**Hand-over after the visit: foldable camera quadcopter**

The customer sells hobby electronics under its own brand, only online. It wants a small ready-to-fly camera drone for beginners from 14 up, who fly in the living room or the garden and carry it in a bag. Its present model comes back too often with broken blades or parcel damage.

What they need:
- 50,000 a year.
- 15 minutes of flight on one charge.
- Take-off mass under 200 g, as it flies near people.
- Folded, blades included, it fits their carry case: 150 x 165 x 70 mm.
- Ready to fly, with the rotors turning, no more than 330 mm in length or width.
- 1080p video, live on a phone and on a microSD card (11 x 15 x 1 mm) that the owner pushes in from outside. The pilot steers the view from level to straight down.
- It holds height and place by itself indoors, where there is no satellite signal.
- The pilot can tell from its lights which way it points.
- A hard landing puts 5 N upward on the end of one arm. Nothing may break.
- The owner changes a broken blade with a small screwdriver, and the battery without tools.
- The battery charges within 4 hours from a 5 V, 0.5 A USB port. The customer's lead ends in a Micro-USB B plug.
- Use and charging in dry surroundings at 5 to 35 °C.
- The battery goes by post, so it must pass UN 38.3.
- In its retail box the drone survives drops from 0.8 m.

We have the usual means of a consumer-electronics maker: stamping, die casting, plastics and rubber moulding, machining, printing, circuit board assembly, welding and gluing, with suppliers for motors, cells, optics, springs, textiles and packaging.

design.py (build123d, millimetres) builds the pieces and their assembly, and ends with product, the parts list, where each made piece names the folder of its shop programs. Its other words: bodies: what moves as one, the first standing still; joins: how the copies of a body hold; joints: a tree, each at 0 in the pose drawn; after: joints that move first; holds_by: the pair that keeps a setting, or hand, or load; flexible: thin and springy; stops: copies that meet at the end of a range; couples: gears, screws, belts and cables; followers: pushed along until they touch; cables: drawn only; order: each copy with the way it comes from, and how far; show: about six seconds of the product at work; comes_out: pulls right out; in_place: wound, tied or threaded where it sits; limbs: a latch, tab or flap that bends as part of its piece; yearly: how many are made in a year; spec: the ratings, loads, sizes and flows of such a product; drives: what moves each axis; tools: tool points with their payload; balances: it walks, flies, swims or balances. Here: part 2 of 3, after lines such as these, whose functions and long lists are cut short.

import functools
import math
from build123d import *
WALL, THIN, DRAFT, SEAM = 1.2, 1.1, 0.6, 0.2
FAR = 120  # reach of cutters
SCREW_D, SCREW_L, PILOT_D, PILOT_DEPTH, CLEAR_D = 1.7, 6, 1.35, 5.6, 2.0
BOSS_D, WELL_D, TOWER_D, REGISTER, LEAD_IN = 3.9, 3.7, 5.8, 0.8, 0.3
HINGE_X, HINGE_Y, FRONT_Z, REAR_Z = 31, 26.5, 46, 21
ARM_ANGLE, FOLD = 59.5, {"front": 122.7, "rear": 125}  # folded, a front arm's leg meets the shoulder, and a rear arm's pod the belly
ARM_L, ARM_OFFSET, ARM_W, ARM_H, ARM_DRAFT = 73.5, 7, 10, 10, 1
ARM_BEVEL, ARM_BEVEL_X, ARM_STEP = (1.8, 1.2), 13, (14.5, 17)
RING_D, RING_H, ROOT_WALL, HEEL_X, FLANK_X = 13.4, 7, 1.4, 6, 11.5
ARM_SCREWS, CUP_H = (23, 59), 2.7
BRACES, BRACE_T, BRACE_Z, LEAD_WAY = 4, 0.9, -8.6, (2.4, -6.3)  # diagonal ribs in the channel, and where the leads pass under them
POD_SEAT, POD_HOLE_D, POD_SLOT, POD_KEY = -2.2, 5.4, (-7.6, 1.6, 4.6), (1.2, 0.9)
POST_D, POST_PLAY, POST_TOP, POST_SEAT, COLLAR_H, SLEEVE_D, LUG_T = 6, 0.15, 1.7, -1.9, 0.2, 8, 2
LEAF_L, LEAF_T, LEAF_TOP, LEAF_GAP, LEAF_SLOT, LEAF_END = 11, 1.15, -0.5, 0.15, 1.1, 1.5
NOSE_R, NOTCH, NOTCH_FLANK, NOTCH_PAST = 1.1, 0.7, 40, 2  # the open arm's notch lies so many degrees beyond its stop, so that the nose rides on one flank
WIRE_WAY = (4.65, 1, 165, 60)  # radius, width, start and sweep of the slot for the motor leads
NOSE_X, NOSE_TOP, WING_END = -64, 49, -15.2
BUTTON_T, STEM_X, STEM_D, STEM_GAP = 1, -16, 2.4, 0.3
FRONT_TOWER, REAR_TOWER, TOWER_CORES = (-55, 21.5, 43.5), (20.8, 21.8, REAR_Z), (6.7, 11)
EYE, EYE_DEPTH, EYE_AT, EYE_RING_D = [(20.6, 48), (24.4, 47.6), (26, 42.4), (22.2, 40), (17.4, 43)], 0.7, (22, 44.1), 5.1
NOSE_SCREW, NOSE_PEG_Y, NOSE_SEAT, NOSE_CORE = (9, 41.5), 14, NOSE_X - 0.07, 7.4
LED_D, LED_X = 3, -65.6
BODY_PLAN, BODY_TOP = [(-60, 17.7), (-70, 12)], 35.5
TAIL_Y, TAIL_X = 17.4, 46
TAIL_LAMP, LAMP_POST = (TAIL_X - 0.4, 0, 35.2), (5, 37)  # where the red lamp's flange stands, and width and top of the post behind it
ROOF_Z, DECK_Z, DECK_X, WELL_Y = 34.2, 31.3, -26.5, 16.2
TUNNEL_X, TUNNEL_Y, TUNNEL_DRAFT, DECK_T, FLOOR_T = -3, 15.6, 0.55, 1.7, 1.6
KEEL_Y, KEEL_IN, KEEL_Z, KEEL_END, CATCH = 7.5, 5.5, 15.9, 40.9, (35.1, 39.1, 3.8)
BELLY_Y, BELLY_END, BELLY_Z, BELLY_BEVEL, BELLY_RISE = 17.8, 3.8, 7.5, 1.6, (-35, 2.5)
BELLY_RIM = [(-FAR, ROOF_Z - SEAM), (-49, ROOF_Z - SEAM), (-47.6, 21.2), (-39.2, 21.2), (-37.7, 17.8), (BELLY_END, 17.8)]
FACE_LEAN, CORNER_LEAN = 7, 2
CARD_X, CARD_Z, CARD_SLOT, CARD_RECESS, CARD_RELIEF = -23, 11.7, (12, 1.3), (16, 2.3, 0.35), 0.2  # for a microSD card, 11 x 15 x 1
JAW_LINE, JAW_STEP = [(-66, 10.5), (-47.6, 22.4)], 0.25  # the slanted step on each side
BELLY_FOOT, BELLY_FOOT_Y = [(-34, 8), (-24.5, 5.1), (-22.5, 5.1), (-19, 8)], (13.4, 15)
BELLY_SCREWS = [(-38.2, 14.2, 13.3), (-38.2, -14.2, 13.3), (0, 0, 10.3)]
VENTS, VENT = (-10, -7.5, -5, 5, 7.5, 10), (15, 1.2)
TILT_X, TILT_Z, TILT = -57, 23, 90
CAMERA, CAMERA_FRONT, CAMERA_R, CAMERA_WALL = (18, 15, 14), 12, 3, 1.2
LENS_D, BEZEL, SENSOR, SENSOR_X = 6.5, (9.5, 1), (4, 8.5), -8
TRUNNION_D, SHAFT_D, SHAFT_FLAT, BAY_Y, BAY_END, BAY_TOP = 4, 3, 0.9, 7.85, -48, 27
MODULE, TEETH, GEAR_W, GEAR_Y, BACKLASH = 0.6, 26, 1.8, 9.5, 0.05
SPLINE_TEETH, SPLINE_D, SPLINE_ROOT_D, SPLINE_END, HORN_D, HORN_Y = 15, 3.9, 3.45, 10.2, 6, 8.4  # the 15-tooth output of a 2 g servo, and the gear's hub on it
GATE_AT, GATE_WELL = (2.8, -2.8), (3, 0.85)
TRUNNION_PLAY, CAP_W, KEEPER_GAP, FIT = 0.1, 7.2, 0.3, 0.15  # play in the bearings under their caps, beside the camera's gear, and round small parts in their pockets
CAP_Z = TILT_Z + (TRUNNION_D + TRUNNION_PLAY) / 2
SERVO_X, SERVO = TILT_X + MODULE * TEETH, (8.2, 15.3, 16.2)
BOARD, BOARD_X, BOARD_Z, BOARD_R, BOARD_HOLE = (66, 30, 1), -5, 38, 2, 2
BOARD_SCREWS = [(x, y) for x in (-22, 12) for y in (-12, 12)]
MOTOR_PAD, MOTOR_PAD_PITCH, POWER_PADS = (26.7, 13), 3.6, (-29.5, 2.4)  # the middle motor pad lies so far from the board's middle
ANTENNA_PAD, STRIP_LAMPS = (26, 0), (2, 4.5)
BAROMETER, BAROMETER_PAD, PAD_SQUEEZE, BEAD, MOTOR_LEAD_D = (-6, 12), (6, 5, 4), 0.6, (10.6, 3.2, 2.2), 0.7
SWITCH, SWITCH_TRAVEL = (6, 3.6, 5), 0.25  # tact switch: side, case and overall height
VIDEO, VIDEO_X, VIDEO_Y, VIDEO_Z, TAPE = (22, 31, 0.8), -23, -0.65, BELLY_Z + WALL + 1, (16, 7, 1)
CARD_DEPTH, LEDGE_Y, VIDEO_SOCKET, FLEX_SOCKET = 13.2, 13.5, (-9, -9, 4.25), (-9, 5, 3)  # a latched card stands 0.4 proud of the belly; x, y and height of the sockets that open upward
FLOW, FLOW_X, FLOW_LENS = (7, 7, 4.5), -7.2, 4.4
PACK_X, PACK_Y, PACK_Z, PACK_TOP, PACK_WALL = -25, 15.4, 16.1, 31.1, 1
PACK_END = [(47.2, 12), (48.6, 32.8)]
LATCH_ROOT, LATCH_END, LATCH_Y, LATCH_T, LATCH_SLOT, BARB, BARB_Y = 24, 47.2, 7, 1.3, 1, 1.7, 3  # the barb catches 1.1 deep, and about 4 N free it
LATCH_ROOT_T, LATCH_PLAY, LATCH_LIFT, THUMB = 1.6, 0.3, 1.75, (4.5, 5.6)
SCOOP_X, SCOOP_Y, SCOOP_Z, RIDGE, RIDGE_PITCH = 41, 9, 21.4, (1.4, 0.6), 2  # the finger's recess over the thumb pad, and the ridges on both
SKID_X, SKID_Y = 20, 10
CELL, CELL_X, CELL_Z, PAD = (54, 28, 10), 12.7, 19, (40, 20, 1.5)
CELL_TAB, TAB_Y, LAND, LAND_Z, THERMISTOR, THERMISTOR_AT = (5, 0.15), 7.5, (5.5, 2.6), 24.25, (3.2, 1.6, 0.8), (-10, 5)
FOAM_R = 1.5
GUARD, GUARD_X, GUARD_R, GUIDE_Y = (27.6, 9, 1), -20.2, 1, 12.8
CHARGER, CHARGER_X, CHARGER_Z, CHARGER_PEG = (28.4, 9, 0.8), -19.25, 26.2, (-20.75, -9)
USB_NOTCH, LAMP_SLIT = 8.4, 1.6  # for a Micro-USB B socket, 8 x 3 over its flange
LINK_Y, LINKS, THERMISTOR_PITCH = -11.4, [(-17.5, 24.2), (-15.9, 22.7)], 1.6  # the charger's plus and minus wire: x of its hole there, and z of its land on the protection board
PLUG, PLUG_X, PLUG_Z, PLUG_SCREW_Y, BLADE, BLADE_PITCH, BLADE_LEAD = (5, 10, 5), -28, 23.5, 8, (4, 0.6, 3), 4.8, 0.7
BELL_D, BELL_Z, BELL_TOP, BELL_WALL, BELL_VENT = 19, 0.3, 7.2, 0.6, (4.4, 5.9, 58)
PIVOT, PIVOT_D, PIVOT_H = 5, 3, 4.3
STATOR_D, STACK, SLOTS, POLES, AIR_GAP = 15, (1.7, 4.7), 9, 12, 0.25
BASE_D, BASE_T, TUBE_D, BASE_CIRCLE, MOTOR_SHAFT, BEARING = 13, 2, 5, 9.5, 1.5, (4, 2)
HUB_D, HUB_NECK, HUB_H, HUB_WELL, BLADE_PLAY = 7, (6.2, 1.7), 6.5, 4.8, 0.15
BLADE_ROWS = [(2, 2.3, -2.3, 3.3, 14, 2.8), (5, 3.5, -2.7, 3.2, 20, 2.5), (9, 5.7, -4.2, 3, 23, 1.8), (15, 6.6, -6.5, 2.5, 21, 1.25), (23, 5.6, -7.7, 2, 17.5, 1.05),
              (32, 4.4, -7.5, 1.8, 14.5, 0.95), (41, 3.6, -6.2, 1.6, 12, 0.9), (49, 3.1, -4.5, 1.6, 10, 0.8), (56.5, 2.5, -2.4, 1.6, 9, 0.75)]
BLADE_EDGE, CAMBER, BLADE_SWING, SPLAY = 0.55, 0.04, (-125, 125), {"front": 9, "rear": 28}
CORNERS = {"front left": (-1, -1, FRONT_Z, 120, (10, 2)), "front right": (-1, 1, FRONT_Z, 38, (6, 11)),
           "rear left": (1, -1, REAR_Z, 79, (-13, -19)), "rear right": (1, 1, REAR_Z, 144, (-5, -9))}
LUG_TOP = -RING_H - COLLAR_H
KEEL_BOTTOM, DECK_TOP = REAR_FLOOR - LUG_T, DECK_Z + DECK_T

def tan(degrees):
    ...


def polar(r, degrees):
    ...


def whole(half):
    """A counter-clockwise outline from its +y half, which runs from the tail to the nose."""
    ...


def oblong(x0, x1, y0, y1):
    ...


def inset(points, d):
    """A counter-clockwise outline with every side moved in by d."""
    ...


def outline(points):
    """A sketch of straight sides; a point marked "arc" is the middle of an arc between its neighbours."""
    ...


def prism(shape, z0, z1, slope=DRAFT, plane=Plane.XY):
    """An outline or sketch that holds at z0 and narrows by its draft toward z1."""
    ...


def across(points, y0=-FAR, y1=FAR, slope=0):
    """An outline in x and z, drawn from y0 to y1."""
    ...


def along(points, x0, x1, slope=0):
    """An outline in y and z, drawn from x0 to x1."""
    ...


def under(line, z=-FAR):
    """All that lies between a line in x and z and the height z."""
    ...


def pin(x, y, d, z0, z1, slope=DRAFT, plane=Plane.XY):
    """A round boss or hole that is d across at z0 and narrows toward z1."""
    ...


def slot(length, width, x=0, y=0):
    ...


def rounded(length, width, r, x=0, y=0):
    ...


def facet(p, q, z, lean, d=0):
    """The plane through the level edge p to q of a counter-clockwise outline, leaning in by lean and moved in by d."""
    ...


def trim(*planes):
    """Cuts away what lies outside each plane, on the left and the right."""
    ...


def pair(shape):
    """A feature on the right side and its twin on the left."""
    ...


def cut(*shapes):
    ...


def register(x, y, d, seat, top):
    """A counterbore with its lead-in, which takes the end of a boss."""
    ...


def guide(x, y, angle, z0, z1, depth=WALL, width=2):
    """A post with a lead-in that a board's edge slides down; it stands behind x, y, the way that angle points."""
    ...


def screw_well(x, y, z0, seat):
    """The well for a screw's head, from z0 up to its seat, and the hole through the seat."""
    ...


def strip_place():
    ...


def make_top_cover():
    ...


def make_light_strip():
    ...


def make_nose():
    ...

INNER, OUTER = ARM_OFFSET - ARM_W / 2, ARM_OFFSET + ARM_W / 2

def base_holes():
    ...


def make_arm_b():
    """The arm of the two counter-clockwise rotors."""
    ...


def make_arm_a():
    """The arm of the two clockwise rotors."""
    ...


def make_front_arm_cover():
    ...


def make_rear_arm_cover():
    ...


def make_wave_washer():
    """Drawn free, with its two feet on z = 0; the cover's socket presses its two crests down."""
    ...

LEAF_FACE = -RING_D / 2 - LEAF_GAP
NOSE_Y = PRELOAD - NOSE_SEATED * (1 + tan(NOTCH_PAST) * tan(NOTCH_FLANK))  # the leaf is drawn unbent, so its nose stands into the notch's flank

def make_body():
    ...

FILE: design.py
# ---------------------------------------------------------------- belly


def belly_skin(d=0):
    """The belly as a solid, moved in by d."""
    (xa, ya), (xb, yb) = BODY_PLAN
    bottom = BELLY_Z + BELLY_BEVEL
    with BuildPart() as part:
        add(prism(inset(oblong(xb - 5, BELLY_END, -BELLY_Y, BELLY_Y), d), ROOF_Z + 2, BELLY_Z + d))
        trim(facet((xa, ya + 0.1), (xb, yb), ROOF_Z, -CORNER_LEAN, d), facet((xb, yb), (xb, -yb), ROOF_Z, -FACE_LEAN, d))
        trim(facet((1, BELLY_Y - 0.3), (0, BELLY_Y - 0.3), bottom, -45, d), facet((BELLY_END - 0.3, -1), (BELLY_END - 0.3, 1), bottom + 0.4, -45, d))
        trim(facet((BELLY_RISE[0], 1), (BELLY_RISE[0], -1), BELLY_Z, BELLY_RISE[1] - 90, d))
    return part.part


def bay():
    """The camera's bay, open to the front and below."""
    return prism(oblong(-FAR, BAY_END, -BAY_Y, BAY_Y), BELLY_Z, ROOF_Z + 3, -DRAFT)


def belly_mouth():
    """The notch in the belly's end, through which the body's floor reaches in."""
    low, high = KEEL_BOTTOM - SEAM, BELLY_RIM[-1][1] + 1
    return along([(0.3 - WELL_Y, low), (WELL_Y - 0.3, low), (WELL_Y + 0.1, high), (-0.1 - WELL_Y, high)], TUNNEL_X, FAR)


def u_slot(x, z, d, y0, y1):
    """A bearing that is open upward."""
    lean = (ROOF_Z + 1 - z) * tan(1)
    return across([(x + d / 2 + lean, ROOF_Z + 1), (x - d / 2 - lean, ROOF_Z + 1), (x - d / 2, z), (x, z - d / 2, "arc"), (x + d / 2, z)], y0, y1)


def card_slot(y1=-BELLY_Y + 2):
    face = -BELLY_Y + (ROOF_Z + 2 - CARD_Z) * tan(DRAFT)
    size = lambda w, h: oblong(CARD_X - w / 2, CARD_X + w / 2, CARD_Z - h / 2, CARD_Z + h / 2)
    relief = oblong(CARD_X - CARD_RECESS[0] / 2, CARD_X + CARD_RECESS[0] / 2, BELLY_Z + 1, CARD_Z)
    return [across(relief, face + CARD_RELIEF, -FAR / 3, -1), across(size(*CARD_RECESS[:2]), face + CARD_RECESS[2], -FAR / 3, -1), across(size(*CARD_SLOT), y1, face + CARD_RECESS[2], -1)]


def jaw():
    """The front of the belly's sides stands a little proud above a slanted line."""
    (xa, za), (xb, zb) = JAW_LINE
    return belly_skin(-JAW_STEP).cut(belly_skin(WALL / 2)) & across([(xa, za), (xb, zb), (xb, ROOF_Z), (BODY_PLAN[1][0] + 0.8, ROOF_Z)])


def make_belly():
    floor, stuff = BELLY_Z + WALL, belly_skin(WALL / 2)
    pocket = oblong(SERVO_X - SERVO[0] / 2 - 0.1, SERVO_X + SERVO[0] / 2 + 0.1, -BAY_Y, BAY_Y)
    with BuildPart() as belly:
        add(belly_skin())
        cut(belly_skin(WALL))
        add(jaw())
        add(under(BELLY_RIM + [(BELLY_END + 1, BELLY_RIM[-1][1])]), mode=Mode.INTERSECT)
        # walls of the camera's bay and of the servo's pocket, with their bearings
        add(prism(oblong(-FAR, pocket[1][0] + WALL + 0.2, -BAY_Y - WALL - 0.3, BAY_Y + WALL + 0.3), BELLY_Z, BAY_TOP) & stuff)
        add(prism(oblong(-FAR, TILT_X - 4, -BAY_Y - WALL - 0.3, BAY_Y + WALL + 0.3), BELLY_Z, ROOF_Z - SEAM) & stuff)
        cut(bay(), prism(pocket, TILT_Z + SERVO[0] / 2 - SERVO[2], ROOF_Z, -DRAFT), prism(inset(pocket, 1), floor + 0.6, ROOF_Z, 0))
        cut(u_slot(TILT_X, TILT_Z, TRUNNION_D + TRUNNION_PLAY, -BAY_Y - 2, BAY_Y + 2), u_slot(SERVO_X, TILT_Z, HORN_D + 0.6, -BAY_Y - 2, BAY_Y + 2))
        cut(prism(oblong(TILT_X - CAP_W / 2 - 0.3, TILT_X + CAP_W / 2 + 0.3, -BAY_Y - 2, BAY_Y + 2), CAP_Z, BAY_TOP + 0.1, -1))
        mouth = TRUNNION_D / 2 + TRUNNION_PLAY + LEAD_IN
        cut(across([(TILT_X - mouth, CAP_Z), (TILT_X, CAP_Z - mouth), (TILT_X + mouth, CAP_Z)], -BAY_Y - 2, BAY_Y + 2))
        # four ribs with a lead-in grip the servo at its shaft's height, and set the gears' centre distance
        for way in SIDES:
            face, back = SERVO_X + way * SERVO[0] / 2, SERVO_X + way * (SERVO[0] / 2 + 0.5)
            add(pair(across([(face, TILT_Z + SERVO[0] / 2 - SERVO[2]), (face, TILT_Z + 1), (back, BAY_TOP), (back, TILT_Z + SERVO[0] / 2 - SERVO[2])][::way], 5, 5 + WALL)))
        # the video board lies on two ledges between guides, which set its card socket to the slot and take the card's push
        add(pair(prism(oblong(VIDEO_X - VIDEO[0] / 2 + 1, VIDEO_X + VIDEO[0] / 2 - 1, LEDGE_Y - 0.5, LEDGE_Y + 0.5), VIDEO_Z, floor - 0.3, -DRAFT)))
        top, (front, rear) = VIDEO_Z + VIDEO[2] + 1, (VIDEO_X + way * (VIDEO[0] / 2 + FIT) for way in SIDES)
        add([*pair(guide(front, 7, 180, floor - 0.3, top, 2)), *pair(guide(rear, 9, 0, floor - 0.3, top))])
        add([guide(VIDEO_X + way * 7, VIDEO_Y + VIDEO[1] / 2 + FIT, 90, floor - 0.3, top, 1.8) for way in SIDES])
        cut(belly_mouth())
        # feet, screw towers, the flow sensor's seat and window, vents, card slot
        add(pair(across(BELLY_FOOT, *BELLY_FOOT_Y)))
        for x, y, z in BELLY_SCREWS:
            add(pin(x, y, TOWER_D + 0.2, BELLY_Z + 0.3, z + REGISTER) & stuff)
            cut(*screw_well(x, y, BELLY_Z - 1, z - THIN), *register(x, y, BOSS_D, z, z + REGISTER))
        with BuildSketch(Plane.XY.offset(floor - 0.3)), Locations((FLOW_X, 0)):
            Rectangle(FLOW[0] + 2 * FIT + 2, FLOW[1] + 2 * FIT + 2)
            Rectangle(FLOW[0] + 2 * FIT, FLOW[1] + 2 * FIT, mode=Mode.SUBTRACT)
        extrude(amount=2.3)
        cut(prism(rounded(FLOW[0] + 2 * FIT, FLOW[1] + 2 * FIT, 0.05, FLOW_X), floor + 2 - LEAD_IN, floor + 2.1, -45))
        cut(pin(FLOW_X, 0, FLOW_LENS + 2 * FIT, floor + 0.1, BELLY_Z - 0.1, -25))
        with BuildSketch(Plane.XY.offset(BELLY_Z)), Locations([(VIDEO_X, y) for y in VENTS]):
            SlotOverall(*VENT)
        extrude(amount=WALL, mode=Mode.SUBTRACT)
        cut(*card_slot())
    return belly.part


# ---------------------------------------------------------------- camera and tilt drive


def d_shape(d, flat):
    with BuildSketch() as sketch:
        Circle(d / 2)
        with Locations((0, flat)):
            Rectangle(d, d, align=(Align.CENTER, Align.MIN), mode=Mode.SUBTRACT)
    return sketch.sketch


def camera_plane(side):
    return Plane((0, 0, 0), x_dir=(1, 0, 0), z_dir=(0, side, 0))


def camera_holes():
    """For the lens in front, and for the flex behind."""
    back = CAMERA[0] - CAMERA_FRONT
    return [pin(0, 0, LENS_D + 0.2, 2 - CAMERA_FRONT, -CAMERA_FRONT - BEZEL[1], 0, Plane.YZ), along(oblong(-2.8, 2.8, 0.5, 1.7), back - 2, back + 0.1)]


def camera_half(side):
    """Half of the camera's housing, about its tilt axis; side is 1 on the right, where the gear sits."""
    length, width, height = CAMERA
    plane, half, front = camera_plane(side), width / 2, -CAMERA_FRONT
    middle = front + length / 2
    with BuildPart() as shell:
        add(prism(rounded(length, height, CAMERA_R, middle), 0, half, 1, plane))
        fillet(shell.faces().sort_by(Axis.Y)[-1 if side > 0 else 0].edges(), 0.8)
        add(pin(0, 0, BEZEL[0], front + 0.3, front - BEZEL[1], 20, Plane.YZ) & across(oblong(-FAR, FAR, -FAR, FAR), 0, side * FAR))
        cut(prism(rounded(length - 2 * CAMERA_WALL, height - 2 * CAMERA_WALL, CAMERA_R - CAMERA_WALL, middle), 0, half - CAMERA_WALL, 1, plane))
        # ribs hold the camera module's block fore and aft, at its sides, and above and below, where they key it against rolling
        for way in SIDES:
            z, wall = way * (SENSOR[1] / 2 + 0.03), way * (height / 2 - 0.5)
            profile = [(side * y, h) for y, h in ((0.3, wall), (0.3, z + way * 0.4), (1.2, z + way * 0.04), (half - 0.5, z), (half - 0.5, wall))]
            add(along(profile[:: side * way], SENSOR_X + (SENSOR[0] - WALL) / 2, SENSOR_X + (SENSOR[0] + WALL) / 2))
        for x in (SENSOR_X - WALL - 0.1, SENSOR_X + SENSOR[0] + 0.1):
            add(prism(oblong(x, x + WALL, 0.5 - height / 2, height / 2 - 0.5), 3.6, half - 0.5, 0, plane))
        add(prism(oblong(SENSOR_X - 0.5, SENSOR_X + SENSOR[0] + 0.5, -WALL / 2, WALL / 2), SENSOR[1] / 2 + 0.05, half - 0.5, 0, plane))
        add([pin(0, 0, TRUNNION_D + 2, half - 0.5, BAY_Y, 0, plane), pin(0, 0, TRUNNION_D, half, GEAR_Y, 0, plane)])
        if side > 0:
            with BuildSketch(Plane.XZ.offset(-GEAR_Y)):
                add(d_shape(SHAFT_D + 0.04, SHAFT_FLAT + 0.02))
            extrude(amount=-GEAR_W)
        # a peg above and a hole below set the halves to each other
        z = side * (height / 2 - 2)
        add([pin(length + front - 3.6, s * abs(z), 3.2, 0, half - 0.5, -DRAFT, plane) for s in (1, -1)])
        for s, mode in ((1, Mode.ADD), (-1, Mode.SUBTRACT)):
            with BuildSketch(Plane.XZ), Locations((length + front - 3.6, s * z)):
                Circle(0.6 if s > 0 else 0.7)
            extrude(amount=side * s * (1.5 if s > 0 else 1.8), mode=mode)
        chamfer(shell.edges().group_by(Axis.Y)[0 if side > 0 else -1], 0.25)
        cut(*camera_holes())
    return shell.part


def make_camera_left():
    return camera_half(-1)


def make_camera_right():
    return camera_half(1)


def spline(grow=0):
    """The serrations of the servo's output."""
    flanks = ((SPLINE_ROOT_D, -0.4), (SPLINE_D, -0.1), (SPLINE_D, 0.1), (SPLINE_ROOT_D, 0.4))
    return outline([polar((d + grow) / 2, 360 * (k + at) / SPLINE_TEETH) for k in range(SPLINE_TEETH) for d, at in flanks])


@functools.cache
def gear_blank():
    """Involute spur gear about z, with a tooth on x; z = 0 on its outer face."""
    pitch = MODULE * TEETH / 2
    base, tip, root = pitch * math.cos(math.radians(20)), pitch + MODULE, pitch - 1.25 * MODULE
    involute = lambda r: math.sqrt((r / base) ** 2 - 1) - math.acos(base / r)
    half = lambda r: math.degrees((math.pi * MODULE / 4 - BACKLASH / 2) / pitch + involute(pitch) - involute(max(r, base)))
    points = []
    for k in range(TEETH):
        at = 360 * k / TEETH
        flank = [(root,), (base,), (pitch + 0.05, "arc"), (tip,)]
        points += [(*polar(r, at + s * half(r)), *mark) for s, side in ((-1, flank), (1, flank[::-1])) for r, *mark in side]
    with BuildPart() as gear:
        add(prism(points, 0, GEAR_W, 0))
        # a well, where the body's finger never passes, keeps the gate's stub below the face
        cut(pin(*GATE_AT, GATE_WELL[0], 0, GATE_WELL[1], 30))
    return gear.part


def make_gear():
    """The camera's gear, with a flat in its bore."""
    with BuildPart() as gear:
        add(gear_blank())
        with BuildSketch():
            add(d_shape(SHAFT_D, SHAFT_FLAT))
        extrude(amount=GEAR_W, mode=Mode.SUBTRACT)
        chamfer(gear.faces().sort_by(Axis.Z)[-1].inner_wires()[0].edges(), LEAD_IN)
    return gear.part


def make_servo_gear():
    """The servo's gear: its hub is splined like a horn's, and the horn screw holds it on."""
    web, end = GEAR_Y + GEAR_W - SPLINE_END, GEAR_Y + GEAR_W - HORN_Y
    with BuildPart() as gear:
        add([gear_blank(), pin(0, 0, HORN_D, GEAR_W, end)])
        cut(prism(spline(), web, end, 0), pin(0, 0, SPLINE_D + 0.3, end, end - 0.45, 45), pin(0, 0, CLEAR_D, 0, web, 0))
    return gear.part


def make_camera_module():
    """It looks along z; z = 0 on its block's face."""
    front = CAMERA_FRONT + SENSOR_X + 0.6
    with BuildPart() as module:
        add([block((SENSOR[1], SENSOR[1], SENSOR[0]), z=-SENSOR[0]), pin(0, 0, LENS_D, 0, front, 0)])
        cut(pin(0, 0, LENS_D - 1.5, front, front - 0.6, 60))
    return module.part


def make_servo_case():
    thick, long, high = SERVO
    with BuildPart() as case:
        add(across(rounded(thick, high, 0.6, 0, thick / 2 - high / 2), -long / 2, long / 2))
        add(pin(0, 0, HORN_D - 0.4, -long / 2, 0.2 - HORN_Y, 0, Plane.XZ))
        cut(pin(0, 0, SPLINE_D + 0.2, -long / 2 + 4, -FAR, 0, Plane.XZ))
    return case.part


def make_servo_output():
    with BuildPart() as shaft:
        add([pin(0, 0, SPLINE_D + 0.1, 4.05 - SERVO[1] / 2, 0.1 - HORN_Y, 0, Plane.XZ), across(spline(0.02), HORN_Y - 0.1, SPLINE_END)])
        cut(pin(0, 0, PILOT_D, -SPLINE_END, PILOT_DEPTH - SPLINE_END, 0, Plane.XZ))
    return shaft.part


# ---------------------------------------------------------------- blades and motors


def blade_line(row, y):
    """Height of a blade section's middle line at y."""
    _, lead, trail, z, pitch, _ = row
    k = (y - trail) / (lead - trail)
    return z + (y - (lead + trail) / 2) * tan(pitch) + CAMBER * (lead - trail) * (4 * k * (1 - k) - 0.5)


def blade_foil():
    """The twisted, cambered foil; its leading edge is at +y."""
    with BuildPart() as foil:
        for row in BLADE_ROWS:
            x, lead, trail, _, _, thick = row
            stations = [(trail + (lead - trail) * k, BLADE_EDGE + (thick - BLADE_EDGE) * full) for k, full in ((0, 0), (0.3, 0.7), (0.62, 1), (0.87, 0.7), (1, 0.1))]
            top, bottom = ([(y, blade_line(row, y) + s * t / 2) for y, t in stations] for s in (1, -1))
            with BuildSketch(Plane.YZ.offset(x)):
                with BuildLine():
                    Spline(top)
                    Line(top[-1], bottom[-1])
                    Spline(bottom[::-1])
                    Line(bottom[0], top[0])
                make_face()
        loft()
    return foil.part


@functools.cache
def make_blade_b():
    """Blade for a counter-clockwise rotor."""
    with BuildPart() as blade:
        add(blade_foil())
        with BuildSketch(Plane.XZ):
            bore, top, seat = PIVOT_D / 2 + 0.08, HUB_H - BLADE_PLAY, PIVOT_H - BLADE_PLAY
            Polygon((0, 0), (HUB_NECK[0] / 2, 0), (HUB_NECK[0] / 2 + 0.05, HUB_NECK[1]), (HUB_D / 2, HUB_NECK[1] + 0.5), (HUB_D / 2, top - 1.5), (HUB_D / 2 - 0.05, top - 0.3), (HUB_D / 2 - 0.3, top), (0, top), align=None)
        revolve(axis=Axis.Z)
        with BuildSketch(Plane.XZ):
            Polygon((0, 0), (bore + 0.3, 0), (bore, 0.3), (bore, seat), (HUB_WELL / 2 - 0.05, seat), (HUB_WELL / 2, top), (0, top), align=None)
        revolve(axis=Axis.Z, mode=Mode.SUBTRACT)
    return blade.part


def make_blade_a():
    with BuildPart() as blade:
        add(mirror(make_blade_b(), Plane.XZ, mode=Mode.PRIVATE))
    return blade.part


def ring(outer, inner, z0, z1):
    with BuildPart() as part:
        with BuildSketch(Plane.XY.offset(z0)):
            Circle(outer / 2)
            Circle(inner / 2, mode=Mode.SUBTRACT)
        extrude(amount=z1 - z0)
    return part.part


TUBE_TOP = BELL_TOP - 1.7
BEARING_Z = (POD_SEAT, TUBE_TOP - BEARING[1])


def make_motor_base():
    with BuildPart() as base:
        add([ring(BASE_D, BEARING[0], POD_SEAT, POD_SEAT + BASE_T), ring(TUBE_D, BEARING[0], POD_SEAT, TUBE_TOP)])
        add(ring(BEARING[0] + 0.5, BEARING[0] - 0.8, BEARING_Z[0] + BEARING[1], BEARING_Z[1]))
        cut(*[pin(x, y, 1.6, POD_SEAT, 0, 0) for x, y in base_holes()], block((2 * POD_KEY[1], POD_KEY[0] + 0.2, BASE_T), BASE_D / 2, 0, POD_SEAT))
    return base.part


def make_motor_stator():
    with BuildPart() as stator:
        with BuildSketch(Plane.XY.offset(STACK[0])):
            Circle(STATOR_D / 2)
            Circle(STATOR_D / 2 - 0.6, mode=Mode.SUBTRACT)
            with PolarLocations(STATOR_D / 2, SLOTS, 180 / SLOTS):
                Rectangle(2, 1, mode=Mode.SUBTRACT)
            with PolarLocations(STATOR_D / 3, SLOTS):
                Rectangle(STATOR_D / 3 - 0.6, 1.1)
            Circle(TUBE_D / 2 + 0.9)
            Circle(TUBE_D / 2, mode=Mode.SUBTRACT)
        extrude(amount=STACK[1] - STACK[0])
    return stator.part


def make_motor_winding():
    with BuildPart() as coil:
        with BuildSketch(Plane.YZ.offset(TUBE_D / 2 + 1.2)), Locations((0, sum(STACK) / 2)):
            RectangleRounded(2.5, STACK[1] - STACK[0] + 1.8, 1)
            Rectangle(1.1, STACK[1] - STACK[0], mode=Mode.SUBTRACT)
        extrude(amount=STATOR_D / 2 - TUBE_D / 2 - 2)
    with BuildPart() as winding:
        with PolarLocations(0, SLOTS):
            add(coil.part)
        add(ring(TUBE_D + 3.4, TUBE_D + 2, STACK[0] - 1, STACK[0] - 0.4))
    return winding.part


def make_motor_bearing():
    return ring(BEARING[0], MOTOR_SHAFT + 0.02, 0, BEARING[1])


def make_motor_bell():
    """The bell with its shaft, the shaft's collar and the two posts for the blades."""
    with BuildPart() as bell:
        add(pin(0, 0, BELL_D, BELL_Z, BELL_TOP, 0))
        fillet(bell.edges().group_by(Axis.Z)[-1], 0.6)
        cut(pin(0, 0, BELL_D - 2 * BELL_WALL, BELL_Z, BELL_TOP - 0.7, 0))
        cut(*[pin(*polar(BELL_VENT[1], a + s * BELL_VENT[2]), BELL_VENT[0], STACK[1], BELL_TOP, 0) for a in (0, 180) for s in (1, -1)])
        add([pin(0, 0, MOTOR_SHAFT, POD_SEAT - 0.9, BELL_TOP + 0.3, 0), pin(0, 0, 2.6, TUBE_TOP + 0.05, BELL_TOP, 0), pin(0, 0, 2.8, POD_SEAT - 0.45, POD_SEAT - 0.05, 0)])
        for x in (PIVOT, -PIVOT):
            add(pin(x, 0, PIVOT_D, BELL_TOP, BELL_TOP + PIVOT_H, 0))
            cut(pin(x, 0, 2, BELL_TOP - 0.2, BELL_TOP + PIVOT_H, 0))
    return bell.part


def make_motor_magnets():
    with BuildPart() as magnets:
        add(ring(BELL_D - 2 * BELL_WALL, STATOR_D + 2 * AIR_GAP, STACK[0] - 0.3, STACK[1] + 0.3))
        with PolarLocations(STATOR_D / 2 + AIR_GAP, POLES):
            Box(1.8, 0.7, FAR, mode=Mode.SUBTRACT)
    return magnets.part


def pan_screw(d, length, head, high, tip):
    """A cross-head screw: the head bears on z = 0."""
    with BuildPart() as screw:
        with BuildSketch(Plane.XZ):
            point = [(0.15, -length), (d / 2, tip - length)] if tip > d / 2 else [(d / 2 - tip, -length), (d / 2, tip - length)]
            add(outline([(0, -length), *point, (d / 2, 0), (head / 2, 0), (head / 2, high * 0.45), (head * 0.44, high * 0.8, "arc"), (head * 0.32, high), (0, high)]))
        revolve(axis=Axis.Z)
        for turn in (0, 90):
            with BuildSketch(Plane.XZ.rotated((0, 0, turn))):
                Polygon((-head * 0.28, high), (-0.2, high * 0.25), (0.2, high * 0.25), (head * 0.28, high), align=None)
            extrude(amount=d / 8, both=True, mode=Mode.SUBTRACT)
    return screw.part


def make_screw():
    return pan_screw(SCREW_D, SCREW_L, 3.2, 1.4, 1.36)


def make_motor_screw():
    return pan_screw(1.6, 3, 3.2, 1.3, 0.2)


def make_blade_screw():
    return pan_screw(2, 4, 4, 1.6, 0.25)


# ---------------------------------------------------------------- boards and battery


def block(size, x=0, y=0, z=0):
    return prism(oblong(x - size[0] / 2, x + size[0] / 2, y - size[1] / 2, y + size[1] / 2), z, z + size[2], 0)


def make_main_board():
    with BuildPart() as board:
        with BuildSketch():
            RectangleRounded(*BOARD[:2], BOARD_R)
            with Locations([(x - BOARD_X, y) for x, y in BOARD_SCREWS]):
                Circle(BOARD_HOLE / 2, mode=Mode.SUBTRACT)
        extrude(amount=BOARD[2])
    return board.part


def make_guard_board():
    with BuildPart() as board:
        with BuildSketch():
            RectangleRounded(*GUARD[:2], GUARD_R)
        extrude(amount=GUARD[2])
    return board.part


def on_charger(x, y):
    """A place in the pack, seen from the charging board's middle; the board's length lies across the pack."""
    return y, CHARGER_X - x


def make_charge_board():
    with BuildPart() as board:
        with BuildSketch():
            RectangleRounded(*CHARGER[:2], GUARD_R)
            with Locations(on_charger(*CHARGER_PEG)):
                Circle(BOARD_HOLE / 2, mode=Mode.SUBTRACT)
        extrude(amount=CHARGER[2])
    return board.part


def make_switch_case():
    with BuildPart() as case:
        add(block((SWITCH[0], SWITCH[0], SWITCH[1])))
        cut(pin(0, 0, 3.6, SWITCH[1] - 1.5 - SWITCH_TRAVEL, SWITCH[1], 0))
    return case.part


def make_switch_plunger():
    return pin(0, 0, 3.5, SWITCH[1] - 1.5, SWITCH[2], 0)


def make_video_board():
    """Wi-Fi module with its push-push card socket, radio shield, two sockets that open upward and one for the flow sensor; z = 0 under its board."""
    top = VIDEO[2]
    with BuildPart() as board:
        add([block(VIDEO), block((14, 14.5, 1.9), 0, 7.25 - VIDEO[1] / 2, top), block((12, 11, 1.7), 1, 8.5, top), block((3, 7, 1.1), 9, 0, top)])
        for (x, y, high), length, mouth in ((VIDEO_SOCKET, 6, 1.9), (FLEX_SOCKET, 9, 0.5)):
            add(block((2.9, length, high), x, y, top))
            cut(block((mouth, length - 1, 2), x, y, top + high - 2))
        add([block((9, 0.8, 0.8), 14.5, 13), block((0.8, 7, 0.8), 18.6, 9.9)])  # its wire antenna
        cut(block((11.3, CARD_DEPTH, 1), 0, (CARD_DEPTH - VIDEO[1]) / 2, CARD_Z - VIDEO_Z - 0.5))
    return board.part


def make_flow_sensor():
    with BuildPart() as sensor:
        add([block(FLOW), pin(0, 0, FLOW_LENS, 0, -0.9, 0)])
        cut(pin(0, 0, FLOW_LENS - 1.4, -0.9, -0.5, 50))
    return sensor.part


def make_antenna():
    """A quarter-wave wire for 2.4 GHz, bent back under the cover."""
    with BuildPart() as wire:
        with BuildLine() as path:
            FilletPolyline((0, 0, 0), (0, 0, 4), (15, 0, 4), (15, 12, 0), radius=2.5)
        with BuildSketch():
            Circle(0.4)
        sweep(path=path.line)
    return wire.part


def make_bead():
    """A bead of silicone over a motor's three pads; it takes the pull of the leads off their solder."""
    with BuildPart() as bead:
        add(prism(slot(*BEAD[:2]), 0, BEAD[2], 0))
        fillet(bead.edges().group_by(Axis.Z)[-1], 1.1)
        cut(*[pin(k * MOTOR_PAD_PITCH, 0, MOTOR_LEAD_D + 0.1, 0, BEAD[2], 0) for k in (-1, 0, 1)])
    return bead.part


def make_lamp():
    """A 3 mm LED: its flange stands on z = 0."""
    with BuildPart() as lamp:
        add([pin(0, 0, LED_D + 0.8, 0, 1, 0), pin(0, 0, LED_D, 1, 3.66, 0), block((LED_D, 0.5, 4), z=-4)])
        with Locations((0, 0, 3.66)):
            Sphere(LED_D / 2)
    return lamp.part


def foam(size):
    with BuildPart() as pad:
        with BuildSketch():
            RectangleRounded(*size[:2], FOAM_R)
        extrude(amount=size[2])
    return pad.part


def make_foam_tape():
    return foam(TAPE)


def make_cell_pad():
    return foam(PAD)


def make_barometer_pad():
    """Open-cell foam that keeps draught and light off the barometer: its top sticks to the cover, and its dry underside yields round the chip and leaves the vent open."""
    return foam(BAROMETER_PAD)


def make_cell():
    with BuildPart() as cell:
        add(block(CELL))
        fillet(cell.edges().filter_by(Axis.X), 2)
    return cell.part


def make_cell_tab():
    """A foil tab: it leaves the pouch at x = 0, and its end is bent up onto its land."""
    reach, thick, low = CELL_END - GUARD_X - GUARD[2], CELL_TAB[1], LAND_Z - LAND[1] / 2
    side = [(0, low), (0, low + thick), (thick - reach, low + thick), (thick - reach, low + LAND[1]), (-reach, low + LAND[1]), (-reach, low)]
    return across(side, -CELL_TAB[0] / 2, CELL_TAB[0] / 2)


def make_thermistor():
    return block(THERMISTOR)

def blades(x0, grow=0):
    length, thick, high = BLADE
    return [block((length + grow, thick + grow, high + grow), x0 + length / 2 + grow / 2, y, -(high + grow) / 2) for y in (BLADE_PITCH / 2, 0, -BLADE_PITCH / 2)]


def make_battery_plug():
    """Three-blade plug with its screw ears; z = 0 on the blades' middle. The middle blade carries the thermistor's signal."""
    with BuildPart() as plug:
        add([block(PLUG, z=-PLUG[2] / 2), *blades(PLUG[0] / 2), prism(rounded(4.2, 2 * PLUG_SCREW_Y + 4.2, 2, -1), 0, WALL, 0)])
        chamfer(plug.edges().group_by(Axis.X)[-1], 0.2)
        cut(*pair(pin(-1, PLUG_SCREW_Y, CLEAR_D, -1, 2, 0)))
    return plug.part


def make_battery_socket():
    """Its mate, with a funnel for each blade: x = 0 at its mouth."""
    with BuildPart() as socket:
        add(block((GUARD_X - PACK_X, *PLUG[1:]), (GUARD_X - PACK_X) / 2, z=-PLUG[2] / 2))
        cut(*blades(0, 0.02))
        chamfer([edge for mouth in socket.faces().sort_by(Axis.X)[0].inner_wires() for edge in mouth.edges()], BLADE_LEAD)
    return socket.part


PACK_SEAM, CELL_END, GUARD_Z = PACK_TOP - PACK_WALL, CELL_X - CELL[0] / 2, PACK_Z + PACK_WALL + GUARD[1] / 2
THUMB_X = KEEL_END + 0.5


def pack_end(z0, z1):
    """The battery's end plate, which closes the tail, between two heights."""
    (xa, za), (xb, zb) = PACK_END
    with BuildPart() as plate:
        add(prism(whole([(xb + 1, TAIL_Y - 0.1), (TAIL_X, TAIL_Y - 0.1)]), PACK_SEAM, z0 if z0 < PACK_SEAM else z1))
        lean = math.degrees(math.atan2(xb - xa, zb - za))
        trim(facet((xb, -1), (xb, 1), PACK_SEAM, -lean if z0 < PACK_SEAM else lean), facet((xb, TAIL_Y - 7), (xb - 0.9, TAIL_Y), PACK_SEAM, -1 if z0 < PACK_SEAM else 1))
    return plate.part


def pack_plan(d=0):
    return inset(oblong(PACK_X, TAIL_X + 1.1, -PACK_Y, PACK_Y), d)


def socket_notch():
    y, z = PLUG[1] / 2 + FIT, PLUG_Z - PLUG[2] / 2
    return along([(-y, z), (y, z), (y + 0.4, PACK_SEAM), (-y - 0.4, PACK_SEAM)], PACK_X - 1, PACK_X + 2)


def usb_notch():
    """The charging socket's notch in the right wall."""
    x0, x1, z = CHARGER_X - USB_NOTCH / 2, CHARGER_X + USB_NOTCH / 2, CHARGER_Z + CHARGER[2] / 2
    return across([(x0, z), (x1, z), (x1 + 0.3, PACK_SEAM), (x0 - 0.3, PACK_SEAM)], GUIDE_Y, PACK_Y + 1)


def scoop(d=0):
    """The finger's recess in the pack's end, grown by d; its sides lean most, since the mould's halves shut off along them."""
    low, high = SCOOP_Z - d, PACK_END[1][1] + 1
    return prism(oblong(0, FAR, -SCOOP_Y - d, SCOOP_Y + d), low, high, -3) & prism(oblong(SCOOP_X - d, FAR, -FAR, FAR), low, high, -1)


def ridges(last, z, way, y):
    """Three ridges across a face that looks up (1) or down (-1)."""
    width, high = RIDGE
    profile = lambda x: [(x - width, z - way * 0.1), (x, z - way * 0.1), (x - 0.3, z + way * high), (x - width + 0.3, z + way * high)][::way]
    return [across(profile(last - k * RIDGE_PITCH), -y, y) for k in range(3)]


def thumb_well():
    return prism(inset(oblong(THUMB_X, LATCH_END, -THUMB[0], THUMB[0]), WALL), PACK_Z + LATCH_T, PACK_Z - THUMB[1] + WALL, 1)


def latch_way():
    """The room over the latch's tongue, through the end plate."""
    return prism(oblong(TAIL_X - 1, FAR, -LATCH_Y - LATCH_SLOT, LATCH_Y + LATCH_SLOT), PACK_Z + LATCH_T, SCOOP_Z, -3)


def make_battery_case():
    floor = PACK_Z + PACK_WALL
    with BuildPart() as case:
        add([prism(pack_plan(), PACK_SEAM, PACK_Z), pack_end(PACK_END[0][1], PACK_SEAM)])
        cut(prism(pack_plan(PACK_WALL), PACK_SEAM, floor), scoop(PACK_WALL + FIT))
        # the latch: a tongue in the floor with a barb and a ridged thumb pad; a finger in the lid's recess pinches against it
        cut(prism(oblong(TAIL_X - 1, FAR, -LATCH_Y - LATCH_SLOT, LATCH_Y + LATCH_SLOT), PACK_Z + LATCH_T, 0, -DRAFT), latch_way())
        cut(prism(oblong(LATCH_ROOT, TAIL_X, -LATCH_Y - LATCH_SLOT, LATCH_Y + LATCH_SLOT), PACK_Z, floor, 0))
        add(across([(LATCH_ROOT - 3, PACK_Z), (LATCH_END, PACK_Z), (LATCH_END, PACK_Z + LATCH_T), (CATCH[1], PACK_Z + LATCH_T), (LATCH_ROOT - 1, PACK_Z + LATCH_ROOT_T), (LATCH_ROOT - 3, floor)], -LATCH_Y, LATCH_Y))
        hook = CATCH[1] - LATCH_PLAY
        add(across([(CATCH[0] + LATCH_PLAY, PACK_Z), (hook - 0.5, PACK_Z - BARB), (hook, PACK_Z - BARB), (hook, PACK_Z)], -BARB_Y, BARB_Y))
        add([prism(oblong(THUMB_X, LATCH_END, -THUMB[0], THUMB[0]), PACK_Z, PACK_Z - THUMB[1], 1), *ridges(LATCH_END - 0.2, PACK_Z - THUMB[1], -1, THUMB[0] - 0.5)])
        cut(thumb_well())
        # two skids run on the tunnel's floor; with them it goes in one way up only
        sole = [(x, KEEL_BOTTOM + FLOOR_T - (x - TUNNEL_X) * tan(TUNNEL_DRAFT) + FIT) for x in (SKID_X + 6, TAIL_X + 0.5)]
        add(pair(prism(oblong(SKID_X, TAIL_X + 0.5, SKID_Y, SKID_Y + WALL), PACK_Z, KEEL_BOTTOM) & across([(SKID_X + 0.1, PACK_Z), *sole, (TAIL_X + 0.5, PACK_Z)])))
        # ribs that carry the cell above the latch and keep it off the boards; the charging board lies on the guides of the protection board
        add(pair(prism(oblong(CELL_END, CELL_END + CELL[0], SKID_Y - 1, SKID_Y - 1 + PACK_WALL), floor - 0.3, CELL_Z, 0)))
        for x, top in ((GUARD_X - 1.25, CHARGER_Z), (GUARD_X + GUARD[2] + FIT, CHARGER_Z), (CELL_END - 1.3, CHARGER_Z - 1.5)):
            add(pair(prism(oblong(x, x + 1.15, GUIDE_Y, PACK_Y - 0.6), floor - 0.3, top)))
        cut(socket_notch(), usb_notch())
    return case.part


def make_battery_lid():
    with BuildPart() as lid:
        add([prism(pack_plan(), PACK_SEAM, PACK_TOP), pack_end(PACK_SEAM, PACK_END[1][1])])
        # a lip that sets it in the case, and a tongue that closes the socket's notch, with a slit for the charging lamp
        add(prism(pack_plan(PACK_WALL + FIT), PACK_SEAM, PACK_SEAM - 0.9, 3))
        cut(prism(pack_plan(2 * PACK_WALL + FIT), PACK_SEAM, PACK_SEAM - 0.9, -3), prism(oblong(PACK_X, CELL_END, USB_NOTCH, PACK_Y), PACK_SEAM, CHARGER_Z, 0))
        add(pair(prism(oblong(PACK_X + 0.05, PACK_X + PACK_WALL + FIT, LAMP_SLIT / 2, PLUG[1] / 2), PACK_SEAM, PLUG_Z + PLUG[2] / 2 + FIT)))
        # a post with a peg sets the charging board and holds it down; the lid lies over its USB socket at the other end
        add(pin(*CHARGER_PEG, BOARD_HOLE - FIT, PACK_SEAM, CHARGER_Z, 0))
        chamfer(lid.edges().filter_by(GeomType.CIRCLE).sort_by(Axis.Z)[0], LEAD_IN)
        add(pin(*CHARGER_PEG, BOARD_HOLE + 1, PACK_SEAM, CHARGER_Z + CHARGER[2] + 0.05))
        # the finger's recess with its ridged floor; its front wall holds the cell back, and runs on down to stop the latch's tongue short of it
        add(scoop(PACK_WALL) & pack_end(PACK_END[0][1], PACK_SEAM).fuse(prism(pack_plan(), PACK_SEAM, PACK_Z)))
        add(prism(oblong(SCOOP_X - PACK_WALL, SCOOP_X, -BARB_Y, BARB_Y), SCOOP_Z - PACK_WALL, PACK_Z + LATCH_T + LATCH_LIFT))
        cut(scoop())
        add(ridges(PACK_END[0][0] + 0.6, SCOOP_Z, 1, SCOOP_Y + 0.3))
        # ramps on its top and its sides take up the tunnel's draft
        ramp = [(TAIL_X - 14, 0), (TAIL_X + 0.5, 0), (TAIL_X + 0.5, 0.45), (TAIL_X - 8, 0.4)]
        add(pair(across([(x, PACK_TOP + rise) for x, rise in ramp], SCOOP_Y + 2, SCOOP_Y + 4)))
        add(pair(prism([(x, PACK_Y + (rise or -0.1)) for x, rise in ramp], PACK_SEAM, PACK_TOP)))
    return lid.part


# ---------------------------------------------------------------- assembly


def hand(corner):
    """1 where the rotor turns counter-clockwise, -1 where clockwise."""
    return -CORNERS[corner][0] * CORNERS[corner][1]


def arm_place(corner):
    sx, sy, z, *_ = CORNERS[corner]
    return Location((sx * HINGE_X, sy * HINGE_Y, z), (0, 0, sy * (ARM_ANGLE if sx > 0 else 180 - ARM_ANGLE)))


def cover_place(corner):
    return arm_place(corner) * Pos(0, hand(corner) * ARM_OFFSET)


def motor_place(corner):
    return cover_place(corner) * Pos(ARM_L, 0)


def rotor_place(corner):
    return Location(motor_place(corner).position, (0, 0, CORNERS[corner][3]))


def pivot_place(corner, k):
    return rotor_place(corner) * Rot(0, 0, 180 * k) * Pos(PIVOT, 0, BELL_TOP)


def blade_place(corner, k):
    return pivot_place(corner, k) * Location((0, 0, BLADE_PLAY / 3), (0, 0, CORNERS[corner][4][k]))


UPWARD = Rot(180, 0, 0)  # a screw that is driven from below
TILT_PLACE, SERVO_PLACE = Pos(TILT_X, 0, TILT_Z), Pos(SERVO_X, 0, TILT_Z)
OUTPUT_PLACE = SERVO_PLACE * Rot(0, 180 / TEETH, 0)
GEAR_PLACE = Location(Plane.XZ.offset(-GEAR_Y - GEAR_W))
GUARD_PLACE = Location(Plane.YZ.offset(GUARD_X)) * Pos(0, GUARD_Z)
CLOCKWISE, COUNTER = ([c for c in CORNERS if hand(c) == h] for h in (-1, 1))
FRONT, REAR = list(CORNERS)[:2], list(CORNERS)[2:]
SIDES = (-1, 1)

if __name__ == "__main__":
    arm_a, arm_b, blade_a, blade_b = make_arm_a(), make_arm_b(), make_blade_a(), make_blade_b()
    front_cover, rear_cover, washer, tab, lamp, tape = make_front_arm_cover(), make_rear_arm_cover(), make_wave_washer(), make_cell_tab(), make_lamp(), make_foam_tape()
    base, stator, winding, bearing, bell, magnets = make_motor_base(), make_motor_stator(), make_motor_winding(), make_motor_bearing(), make_motor_bell(), make_motor_magnets()
    screw, motor_screw, blade_screw, bead, thermistor = make_screw(), make_motor_screw(), make_blade_screw(), make_bead(), make_thermistor()
    assembly = Compound(children=[
        Location() * make_body(),  # Body-1
        Location() * make_top_cover(),  # Top cover-1
        Location() * make_belly(),  # Belly-1
        Location() * make_nose(),  # Nose cap-1
        strip_place() * make_light_strip(),  # Light strip-1
        *[Location((LED_X, s * EYE_AT[0], EYE_AT[1]), (0, -90, 0)) * lamp for s in SIDES],  # Headlight
        Location(TAIL_LAMP, (0, 90, 0)) * lamp,  # Tail lamp-1
        *[arm_place(c) * arm_a for c in CLOCKWISE],  # Arm A
        *[arm_place(c) * arm_b for c in COUNTER],  # Arm B
        *[cover_place(c) * front_cover for c in FRONT],  # Front arm cover
        *[cover_place(c) * rear_cover for c in REAR],  # Rear arm cover
        *[arm_place(c) * washer for c in CORNERS],  # Hinge wave washer
        *[motor_place(c) * base for c in CORNERS],  # Motor base
        *[motor_place(c) * stator for c in CORNERS],  # Motor stator
        *[motor_place(c) * winding for c in CORNERS],  # Motor winding
        *[motor_place(c) * Pos(0, 0, z) * bearing for c in CORNERS for z in BEARING_Z],  # Motor bearing
        *[rotor_place(c) * bell for c in CORNERS],  # Motor bell
        *[rotor_place(c) * magnets for c in CORNERS],  # Motor magnets
        *[blade_place(c, k) * blade_a for c in CLOCKWISE for k in (0, 1)],  # Propeller blade A
        *[blade_place(c, k) * blade_b for c in COUNTER for k in (0, 1)],  # Propeller blade B
        *[pivot_place(c, k) * Pos(0, 0, PIVOT_H) * blade_screw for c in CORNERS for k in (0, 1)],  # Blade screw with nylon patch
        *[motor_place(c) * Pos(x, y, POD_SEAT - THIN) * UPWARD * motor_screw for c in CORNERS for x, y in base_holes()],  # Motor screw with nylon patch
        TILT_PLACE * make_camera_left(),  # Camera housing left-1
        TILT_PLACE * make_camera_right(),  # Camera housing right-1
        TILT_PLACE * Location((SENSOR_X, 0, 0), (0, -90, 0)) * make_camera_module(),  # Camera module-1
        TILT_PLACE * GEAR_PLACE * make_gear(),  # Tilt gear-1
        OUTPUT_PLACE * GEAR_PLACE * make_servo_gear(),  # Servo gear-1
        SERVO_PLACE * make_servo_case(),  # Servo case-1
        OUTPUT_PLACE * make_servo_output(),  # Servo output-1
        Pos(BOARD_X, 0, BOARD_Z) * make_main_board(),  # Main board-1
        Pos(STEM_X, 0, BOARD_Z + BOARD[2]) * make_switch_case(),  # Power switch-1
        Pos(STEM_X, 0, BOARD_Z + BOARD[2]) * make_switch_plunger(),  # Power switch plunger-1
        Pos(*BAROMETER, BOARD_Z + BOARD[2]) * make_barometer_pad(),  # Barometer pad-1
        Pos(*ANTENNA_PAD, BOARD_Z + BOARD[2]) * make_antenna(),  # Antenna-1
        *[Pos(BOARD_X + sx * MOTOR_PAD[0], sy * MOTOR_PAD[1], BOARD_Z + BOARD[2]) * bead for sx, sy, *_ in CORNERS.values()],  # Strain relief
        Pos(VIDEO_X, VIDEO_Y, VIDEO_Z) * make_video_board(),  # Video board-1
        Pos(VIDEO_X, 0, BELLY_Z + WALL) * tape,  # Foam tape-1
        Pos(FLOW_X, 0, BELLY_Z + WALL) * make_flow_sensor(),  # Flow sensor-1
        Pos(PLUG_X, 0, PLUG_Z) * make_battery_plug(),  # Battery plug-1
        Location() * make_battery_case(),  # Battery case-1
        Location() * make_battery_lid(),  # Battery lid-1
        Pos(CELL_X, 0, CELL_Z) * make_cell(),  # Cell-1
        *[Pos(CELL_END, s * TAB_Y, 0) * tab for s in SIDES],  # Cell tab
        *[Pos(THERMISTOR_AT[0], s * THERMISTOR_AT[1], CELL_Z + CELL[2]) * thermistor for s in SIDES],  # Cell thermistor
        Pos(CELL_X, 0, CELL_Z + CELL[2]) * make_cell_pad(),  # Cell pad-1
        GUARD_PLACE * make_guard_board(),  # Protection board-1
        Location((CHARGER_X, 0, CHARGER_Z), (0, 0, 90)) * make_charge_board(),  # Charging board-1
        Pos(PACK_X, 0, PLUG_Z) * make_battery_socket(),  # Battery socket-1
        *[cover_place(c) * Pos(x, 0, CUP_H - ARM_H - THIN) * UPWARD * screw for c in CORNERS for x in ARM_SCREWS],  # Arm screw
        *[arm_place(c) * Pos(0, 0, POST_SEAT - WALL) * UPWARD * screw for c in CORNERS],  # Hinge screw
        OUTPUT_PLACE * GEAR_PLACE * UPWARD * screw,  # Horn screw-1
        *[Pos(x, s * y, z - WALL) * UPWARD * screw for x, y, z in (FRONT_TOWER, REAR_TOWER) for s in SIDES],  # Cover screw
        *[Pos(x, y, z - THIN) * UPWARD * screw for x, y, z in BELLY_SCREWS],  # Belly screw
        *[Pos(x, y, BOARD_Z + BOARD[2]) * screw for x, y in BOARD_SCREWS],  # Board screw
        *[Pos(PLUG_X - 1, s * PLUG_SCREW_Y, PLUG_Z) * UPWARD * screw for s in SIDES],  # Plug screw
        *[Location((NOSE_X + WALL + 0.04, s * NOSE_SCREW[0], NOSE_SCREW[1]), (0, 90, 0)) * screw for s in SIDES],  # Nose screw
    ])


def copies(piece, count, first=1):
    return [f"{piece}-{first + k}" for k in range(count)]


def xyz(place, x=0, y=0, z=0):
    return [round(v, 3) for v in (place * Pos(x, y, z)).position]


def corner_copies(corner):
    """The copies at one corner."""
    n, letter = list(CORNERS).index(corner), "A" if hand(corner) < 0 else "B"
    m = (CLOCKWISE if hand(corner) < 0 else COUNTER).index(corner)
    return {"arm": f"Arm {letter}-{m + 1}", "cover": f"{corner.split()[0].title()} arm cover-{n % 2 + 1}", "cover screws": copies("Arm screw", 2, 2 * n + 1),
            "fixed": [f"Motor {part}-{n + 1}" for part in ("base", "stator", "winding")] + copies("Motor bearing", 2, 2 * n + 1), "turning": [f"Motor {part}-{n + 1}" for part in ("bell", "magnets")],
            "motor screws": copies("Motor screw with nylon patch", 3, 3 * n + 1), "blades": copies(f"Propeller blade {letter}", 2, 2 * m + 1), "blade screws": copies("Blade screw with nylon patch", 2, 2 * n + 1)}


AT = {c: corner_copies(c) for c in CORNERS}
UP, DOWN, AFT, FORE = [0, 0, 1], [0, 0, -1], [1, 0, 0], [-1, 0, 0]
BLACK, MOTOR, SERVO_UNIT = "#1c1c21 plastic", "brushless outrunner motor 1503, 3500 rpm/V, 3.7 V 3 A, sensorless", "2 g micro servo with potentiometer and 15-tooth spline, 3.7 V"
TACT, CONNECTOR, POUCH = "tact switch 6 x 6 x 5", "three-blade battery connector, 15 A", "lithium-polymer pouch cell 102854, 3.7 V 1.6 Ah 15 C"
CAMERA_COPIES = ["Camera housing left-1", "Camera housing right-1", "Camera module-1", "Tilt gear-1"]
PACK_COPIES = ["Battery case-1", "Battery lid-1", "Cell-1", "Cell tab-1", "Cell tab-2", "Cell thermistor-1", "Cell thermistor-2", "Cell pad-1", "Protection board-1", "Charging board-1", "Battery socket-1"]


def made(folder, material="ABS", finish=BLACK):
    return {"folder": folder, "material": material, "finish": finish}


def tapped(d, pitch, holes, z0, z1):
    return [{"male": False, "d": d, "pitch": pitch, "from": [x, y, z0], "to": [x, y, z1]} for x, y in holes]


def stowed(corner):
    """The rotor turned across its arm, and both blades swung back along it, a little outward."""
    wrap = lambda a: round((a + 180) % 360 - 180, 1)
    back = arm_place(corner).orientation.Z + 180 - SPLAY[corner.split()[0]] * hand(corner)
    turn = wrap(back + 90 - CORNERS[corner][3])
    return {f"{corner} rotor": turn * hand(corner), **{f"{corner} blade {k + 1}": swing - CORNERS[corner][4][k] for k, swing in enumerate((-78, 78))}}


def corner_joints(corner):
    sx, sy, *_ = CORNERS[corner]
    first = stowed(corner) if sx > 0 else {}
    return [{"name": f"{corner} fold", "type": "hinge", "on": "body", "moves": f"{corner} arm", "at": xyz(arm_place(corner)), "axis": [0, 0, sx * sy], "range": [0, FOLD[corner.split()[0]]], "holds_by": ["Body-1", AT[corner]["arm"]],
             "after": first or {**stowed(corner.replace("front", "rear")), corner.replace("front", "rear") + " fold": FOLD["rear"]}},
            {"name": f"{corner} rotor", "type": "hinge", "on": f"{corner} arm", "moves": f"{corner} rotor", "at": xyz(motor_place(corner)), "axis": [0, 0, hand(corner)]},
            *[{"name": f"{corner} blade {k + 1}", "type": "hinge", "on": f"{corner} rotor", "moves": f"{corner} blade {k + 1}", "at": xyz(pivot_place(corner, k)), "axis": UP,
               "range": [swing * hand(corner) - CORNERS[corner][4][k] for swing in BLADE_SWING[:: hand(corner)]]} for k in (0, 1)]]


def detent(corner):
    sx, sy, z, *_ = CORNERS[corner]
    xs, ys = sorted(sx * (HINGE_X + v) for v in (-LEAF_END - 0.3, LEAF_L)), sorted(sy * (HINGE_Y + v) for v in (LEAF_FACE - LEAF_T - 0.3, NOSE_Y + NOSE_R + 0.3))
    return {"name": f"{corner} detent", "of": "Body-1", "box": [[xs[0], ys[0], z + LUG_TOP - LUG_T - 0.1], [xs[1], ys[1], z + LEAF_TOP + 0.1]],
            "at": [sx * (HINGE_X + LEAF_L), sy * (HINGE_Y + LEAF_FACE - LEAF_T / 2), z - RING_H], "axis": [0, 0, sx * sy], "range": [0, 5]}


def cable(d, finish, *runs, bend=3.4):
    """A cable along runs of corners, each run on one body; it rounds each corner at some diameters' radius."""
    corners = [(body, Vector(*p)) for body, run in runs for p in run]
    legs = [b - a for (_, a), (_, b) in zip(corners, corners[1:])]
    through = [(*corners[0], legs[0].normalized())]
    for (body, p), before, after in zip(corners[1:], legs, legs[1:]):
        reach = min(max(bend * d, 2.4) * tan(before.get_angle(after) / 2), 0.49 * before.length * (1 + (before is legs[0])), 0.49 * after.length * (1 + (after is legs[-1])))
        through += [(body, p - before.normalized() * reach, before.normalized()), (body, p + after.normalized() * reach, after.normalized())]
    through.append((*corners[-1], legs[-1].normalized()))
    return {"d": d, "finish": finish, "through": [[body, [round(v, 2) for v in p], [round(v, 3) for v in way]] for body, p, way in through]}


BOARD_TOP = BOARD_Z + BOARD[2]


def motor_lead(corner, k):
    """One of a motor's three leads: down through its seat, along the arm's channel and under its ribs, round the hinge's sleeve, up through the root, and in a loop to its pad."""
    sx, sy, z, *_ = CORNERS[corner]
    deep, low, side, out = -3.9 - 0.85 * k, LEAD_WAY[1] - 0.55 - 0.8 * k, OUTER - THIN - 0.55, WIRE_WAY[2] + 12 + 18 * k
    start = (ARM_L + POD_SLOT[0], ARM_OFFSET + 1.1 - 1.1 * k)
    radius = WIRE_WAY[0]
    round_sleeve = [(*polar(radius + 0.1, a), deep) for a in range(130, out - 45, 25)]
    arm = [(start[0] + 0.9, start[1], 0.9), (*start, -1), (*start, deep - 2), (ARM_SCREWS[1] + 2.5, side, low + 0.8), (ARM_SCREWS[1] - 7, side, low), (ARM_SCREWS[0] + 5, side, low), (ARM_STEP[0], side - 0.3, deep), (HEEL_X, side - 0.6, deep),
           *round_sleeve, (*polar(radius + 0.1, out - 18), deep + 0.4), (*polar(radius, out), -2.1), (*polar(radius + 0.1, out + 3), 1.4)]
    pad, pad_y = BOARD_X + sx * (MOTOR_PAD[0] + (1 - k) * MOTOR_PAD_PITCH), MOTOR_PAD[1]
    if sx < 0:
        body = [(-25.5 + 0.9 * k, 19.5 + 0.5 * k, z + 2.9), (-26.5 + k, 15.5, z + 2.6), (pad + 1, pad_y - 0.6, z + 0.5), (pad, pad_y, BOARD_TOP + 2.5)]
    else:
        x = BOARD_X + BOARD[0] / 2 + 1.8 + 1.1 * k
        body = [(27 - 0.8 * k, 22.5 + k, z + 5), (x, 19.5, z + 9), (x, 16.4, DECK_TOP - 0.3), (x, 14.6, BOARD_Z), (x, pad_y, BOARD_TOP + 4 + k), (pad, pad_y, BOARD_TOP + 4 + k)]
    body.append((pad, pad_y, BOARD_TOP - 0.3))
    return cable(MOTOR_LEAD_D, ("red", "black", "white")[k] + " plastic", (f"{corner} arm", [xyz(arm_place(corner), x, hand(corner) * y, h) for x, y, h in arm]), ("body", [(x, sy * y, h) for x, y, h in body]))


# Charging: out of the aircraft, 5 V at the pack's Micro-USB socket; the charging board's switching charger draws 0.5 A at most, and gives the protection board 0.58 A on average, up to 4.2 V, by two wires, while the left thermistor on the cell reads 3 to 44 C.
# The right thermistor's signal goes by a third wire and the connector's middle blade to the flight controller, which lands the aircraft at 60 C.
# The main board's regulator makes 3.0 V, 0.1 A, for flight controller, motor controllers, inertial sensor, barometer and radio; they sleep until the button wakes them.
# Each motor: three 28 AWG leads, soldered to its own bridge of six MOSFETs; its propeller draws 3 A at full throttle. No brake, encoder or shunt:
# its controller reads back-EMF, starts at a quarter duty (4 A) and switches a stalled rotor off.
# Switched by the flight controller, at 3.7 V: tilt servo (three cores, 0.2 A); video board (four cores, supply and serial line, 0.3 A; camera and flow sensor hang on it by flex);
# headlights and tail lamp (two cores each, 10 mA). Stop: the firmware cuts the bridges, and pulling the battery isolates the aircraft.
SOCKET_Z, VIDEO_TOP = BOARD_TOP + 1.5, VIDEO_Z + VIDEO[2]
VIDEO_PLUG, FLEX_PLUG = ((VIDEO_X + x, VIDEO_Y + y, VIDEO_TOP + high - 2) for x, y, high in (VIDEO_SOCKET, FLEX_SOCKET))
THERMISTOR_Z = CELL_Z + CELL[2] + THERMISTOR[2] / 2
THERMISTOR_LEAD = [(THERMISTOR_AT[0] - THERMISTOR[0] / 2, 0.4, THERMISTOR_Z), (LINKS[1][0], THERMISTOR_PITCH / 2, THERMISTOR_Z), (LINKS[1][0], THERMISTOR_PITCH / 2, CHARGER_Z)]
CABLES = [
    *[motor_lead(c, k) for c in CORNERS for k in range(3)],
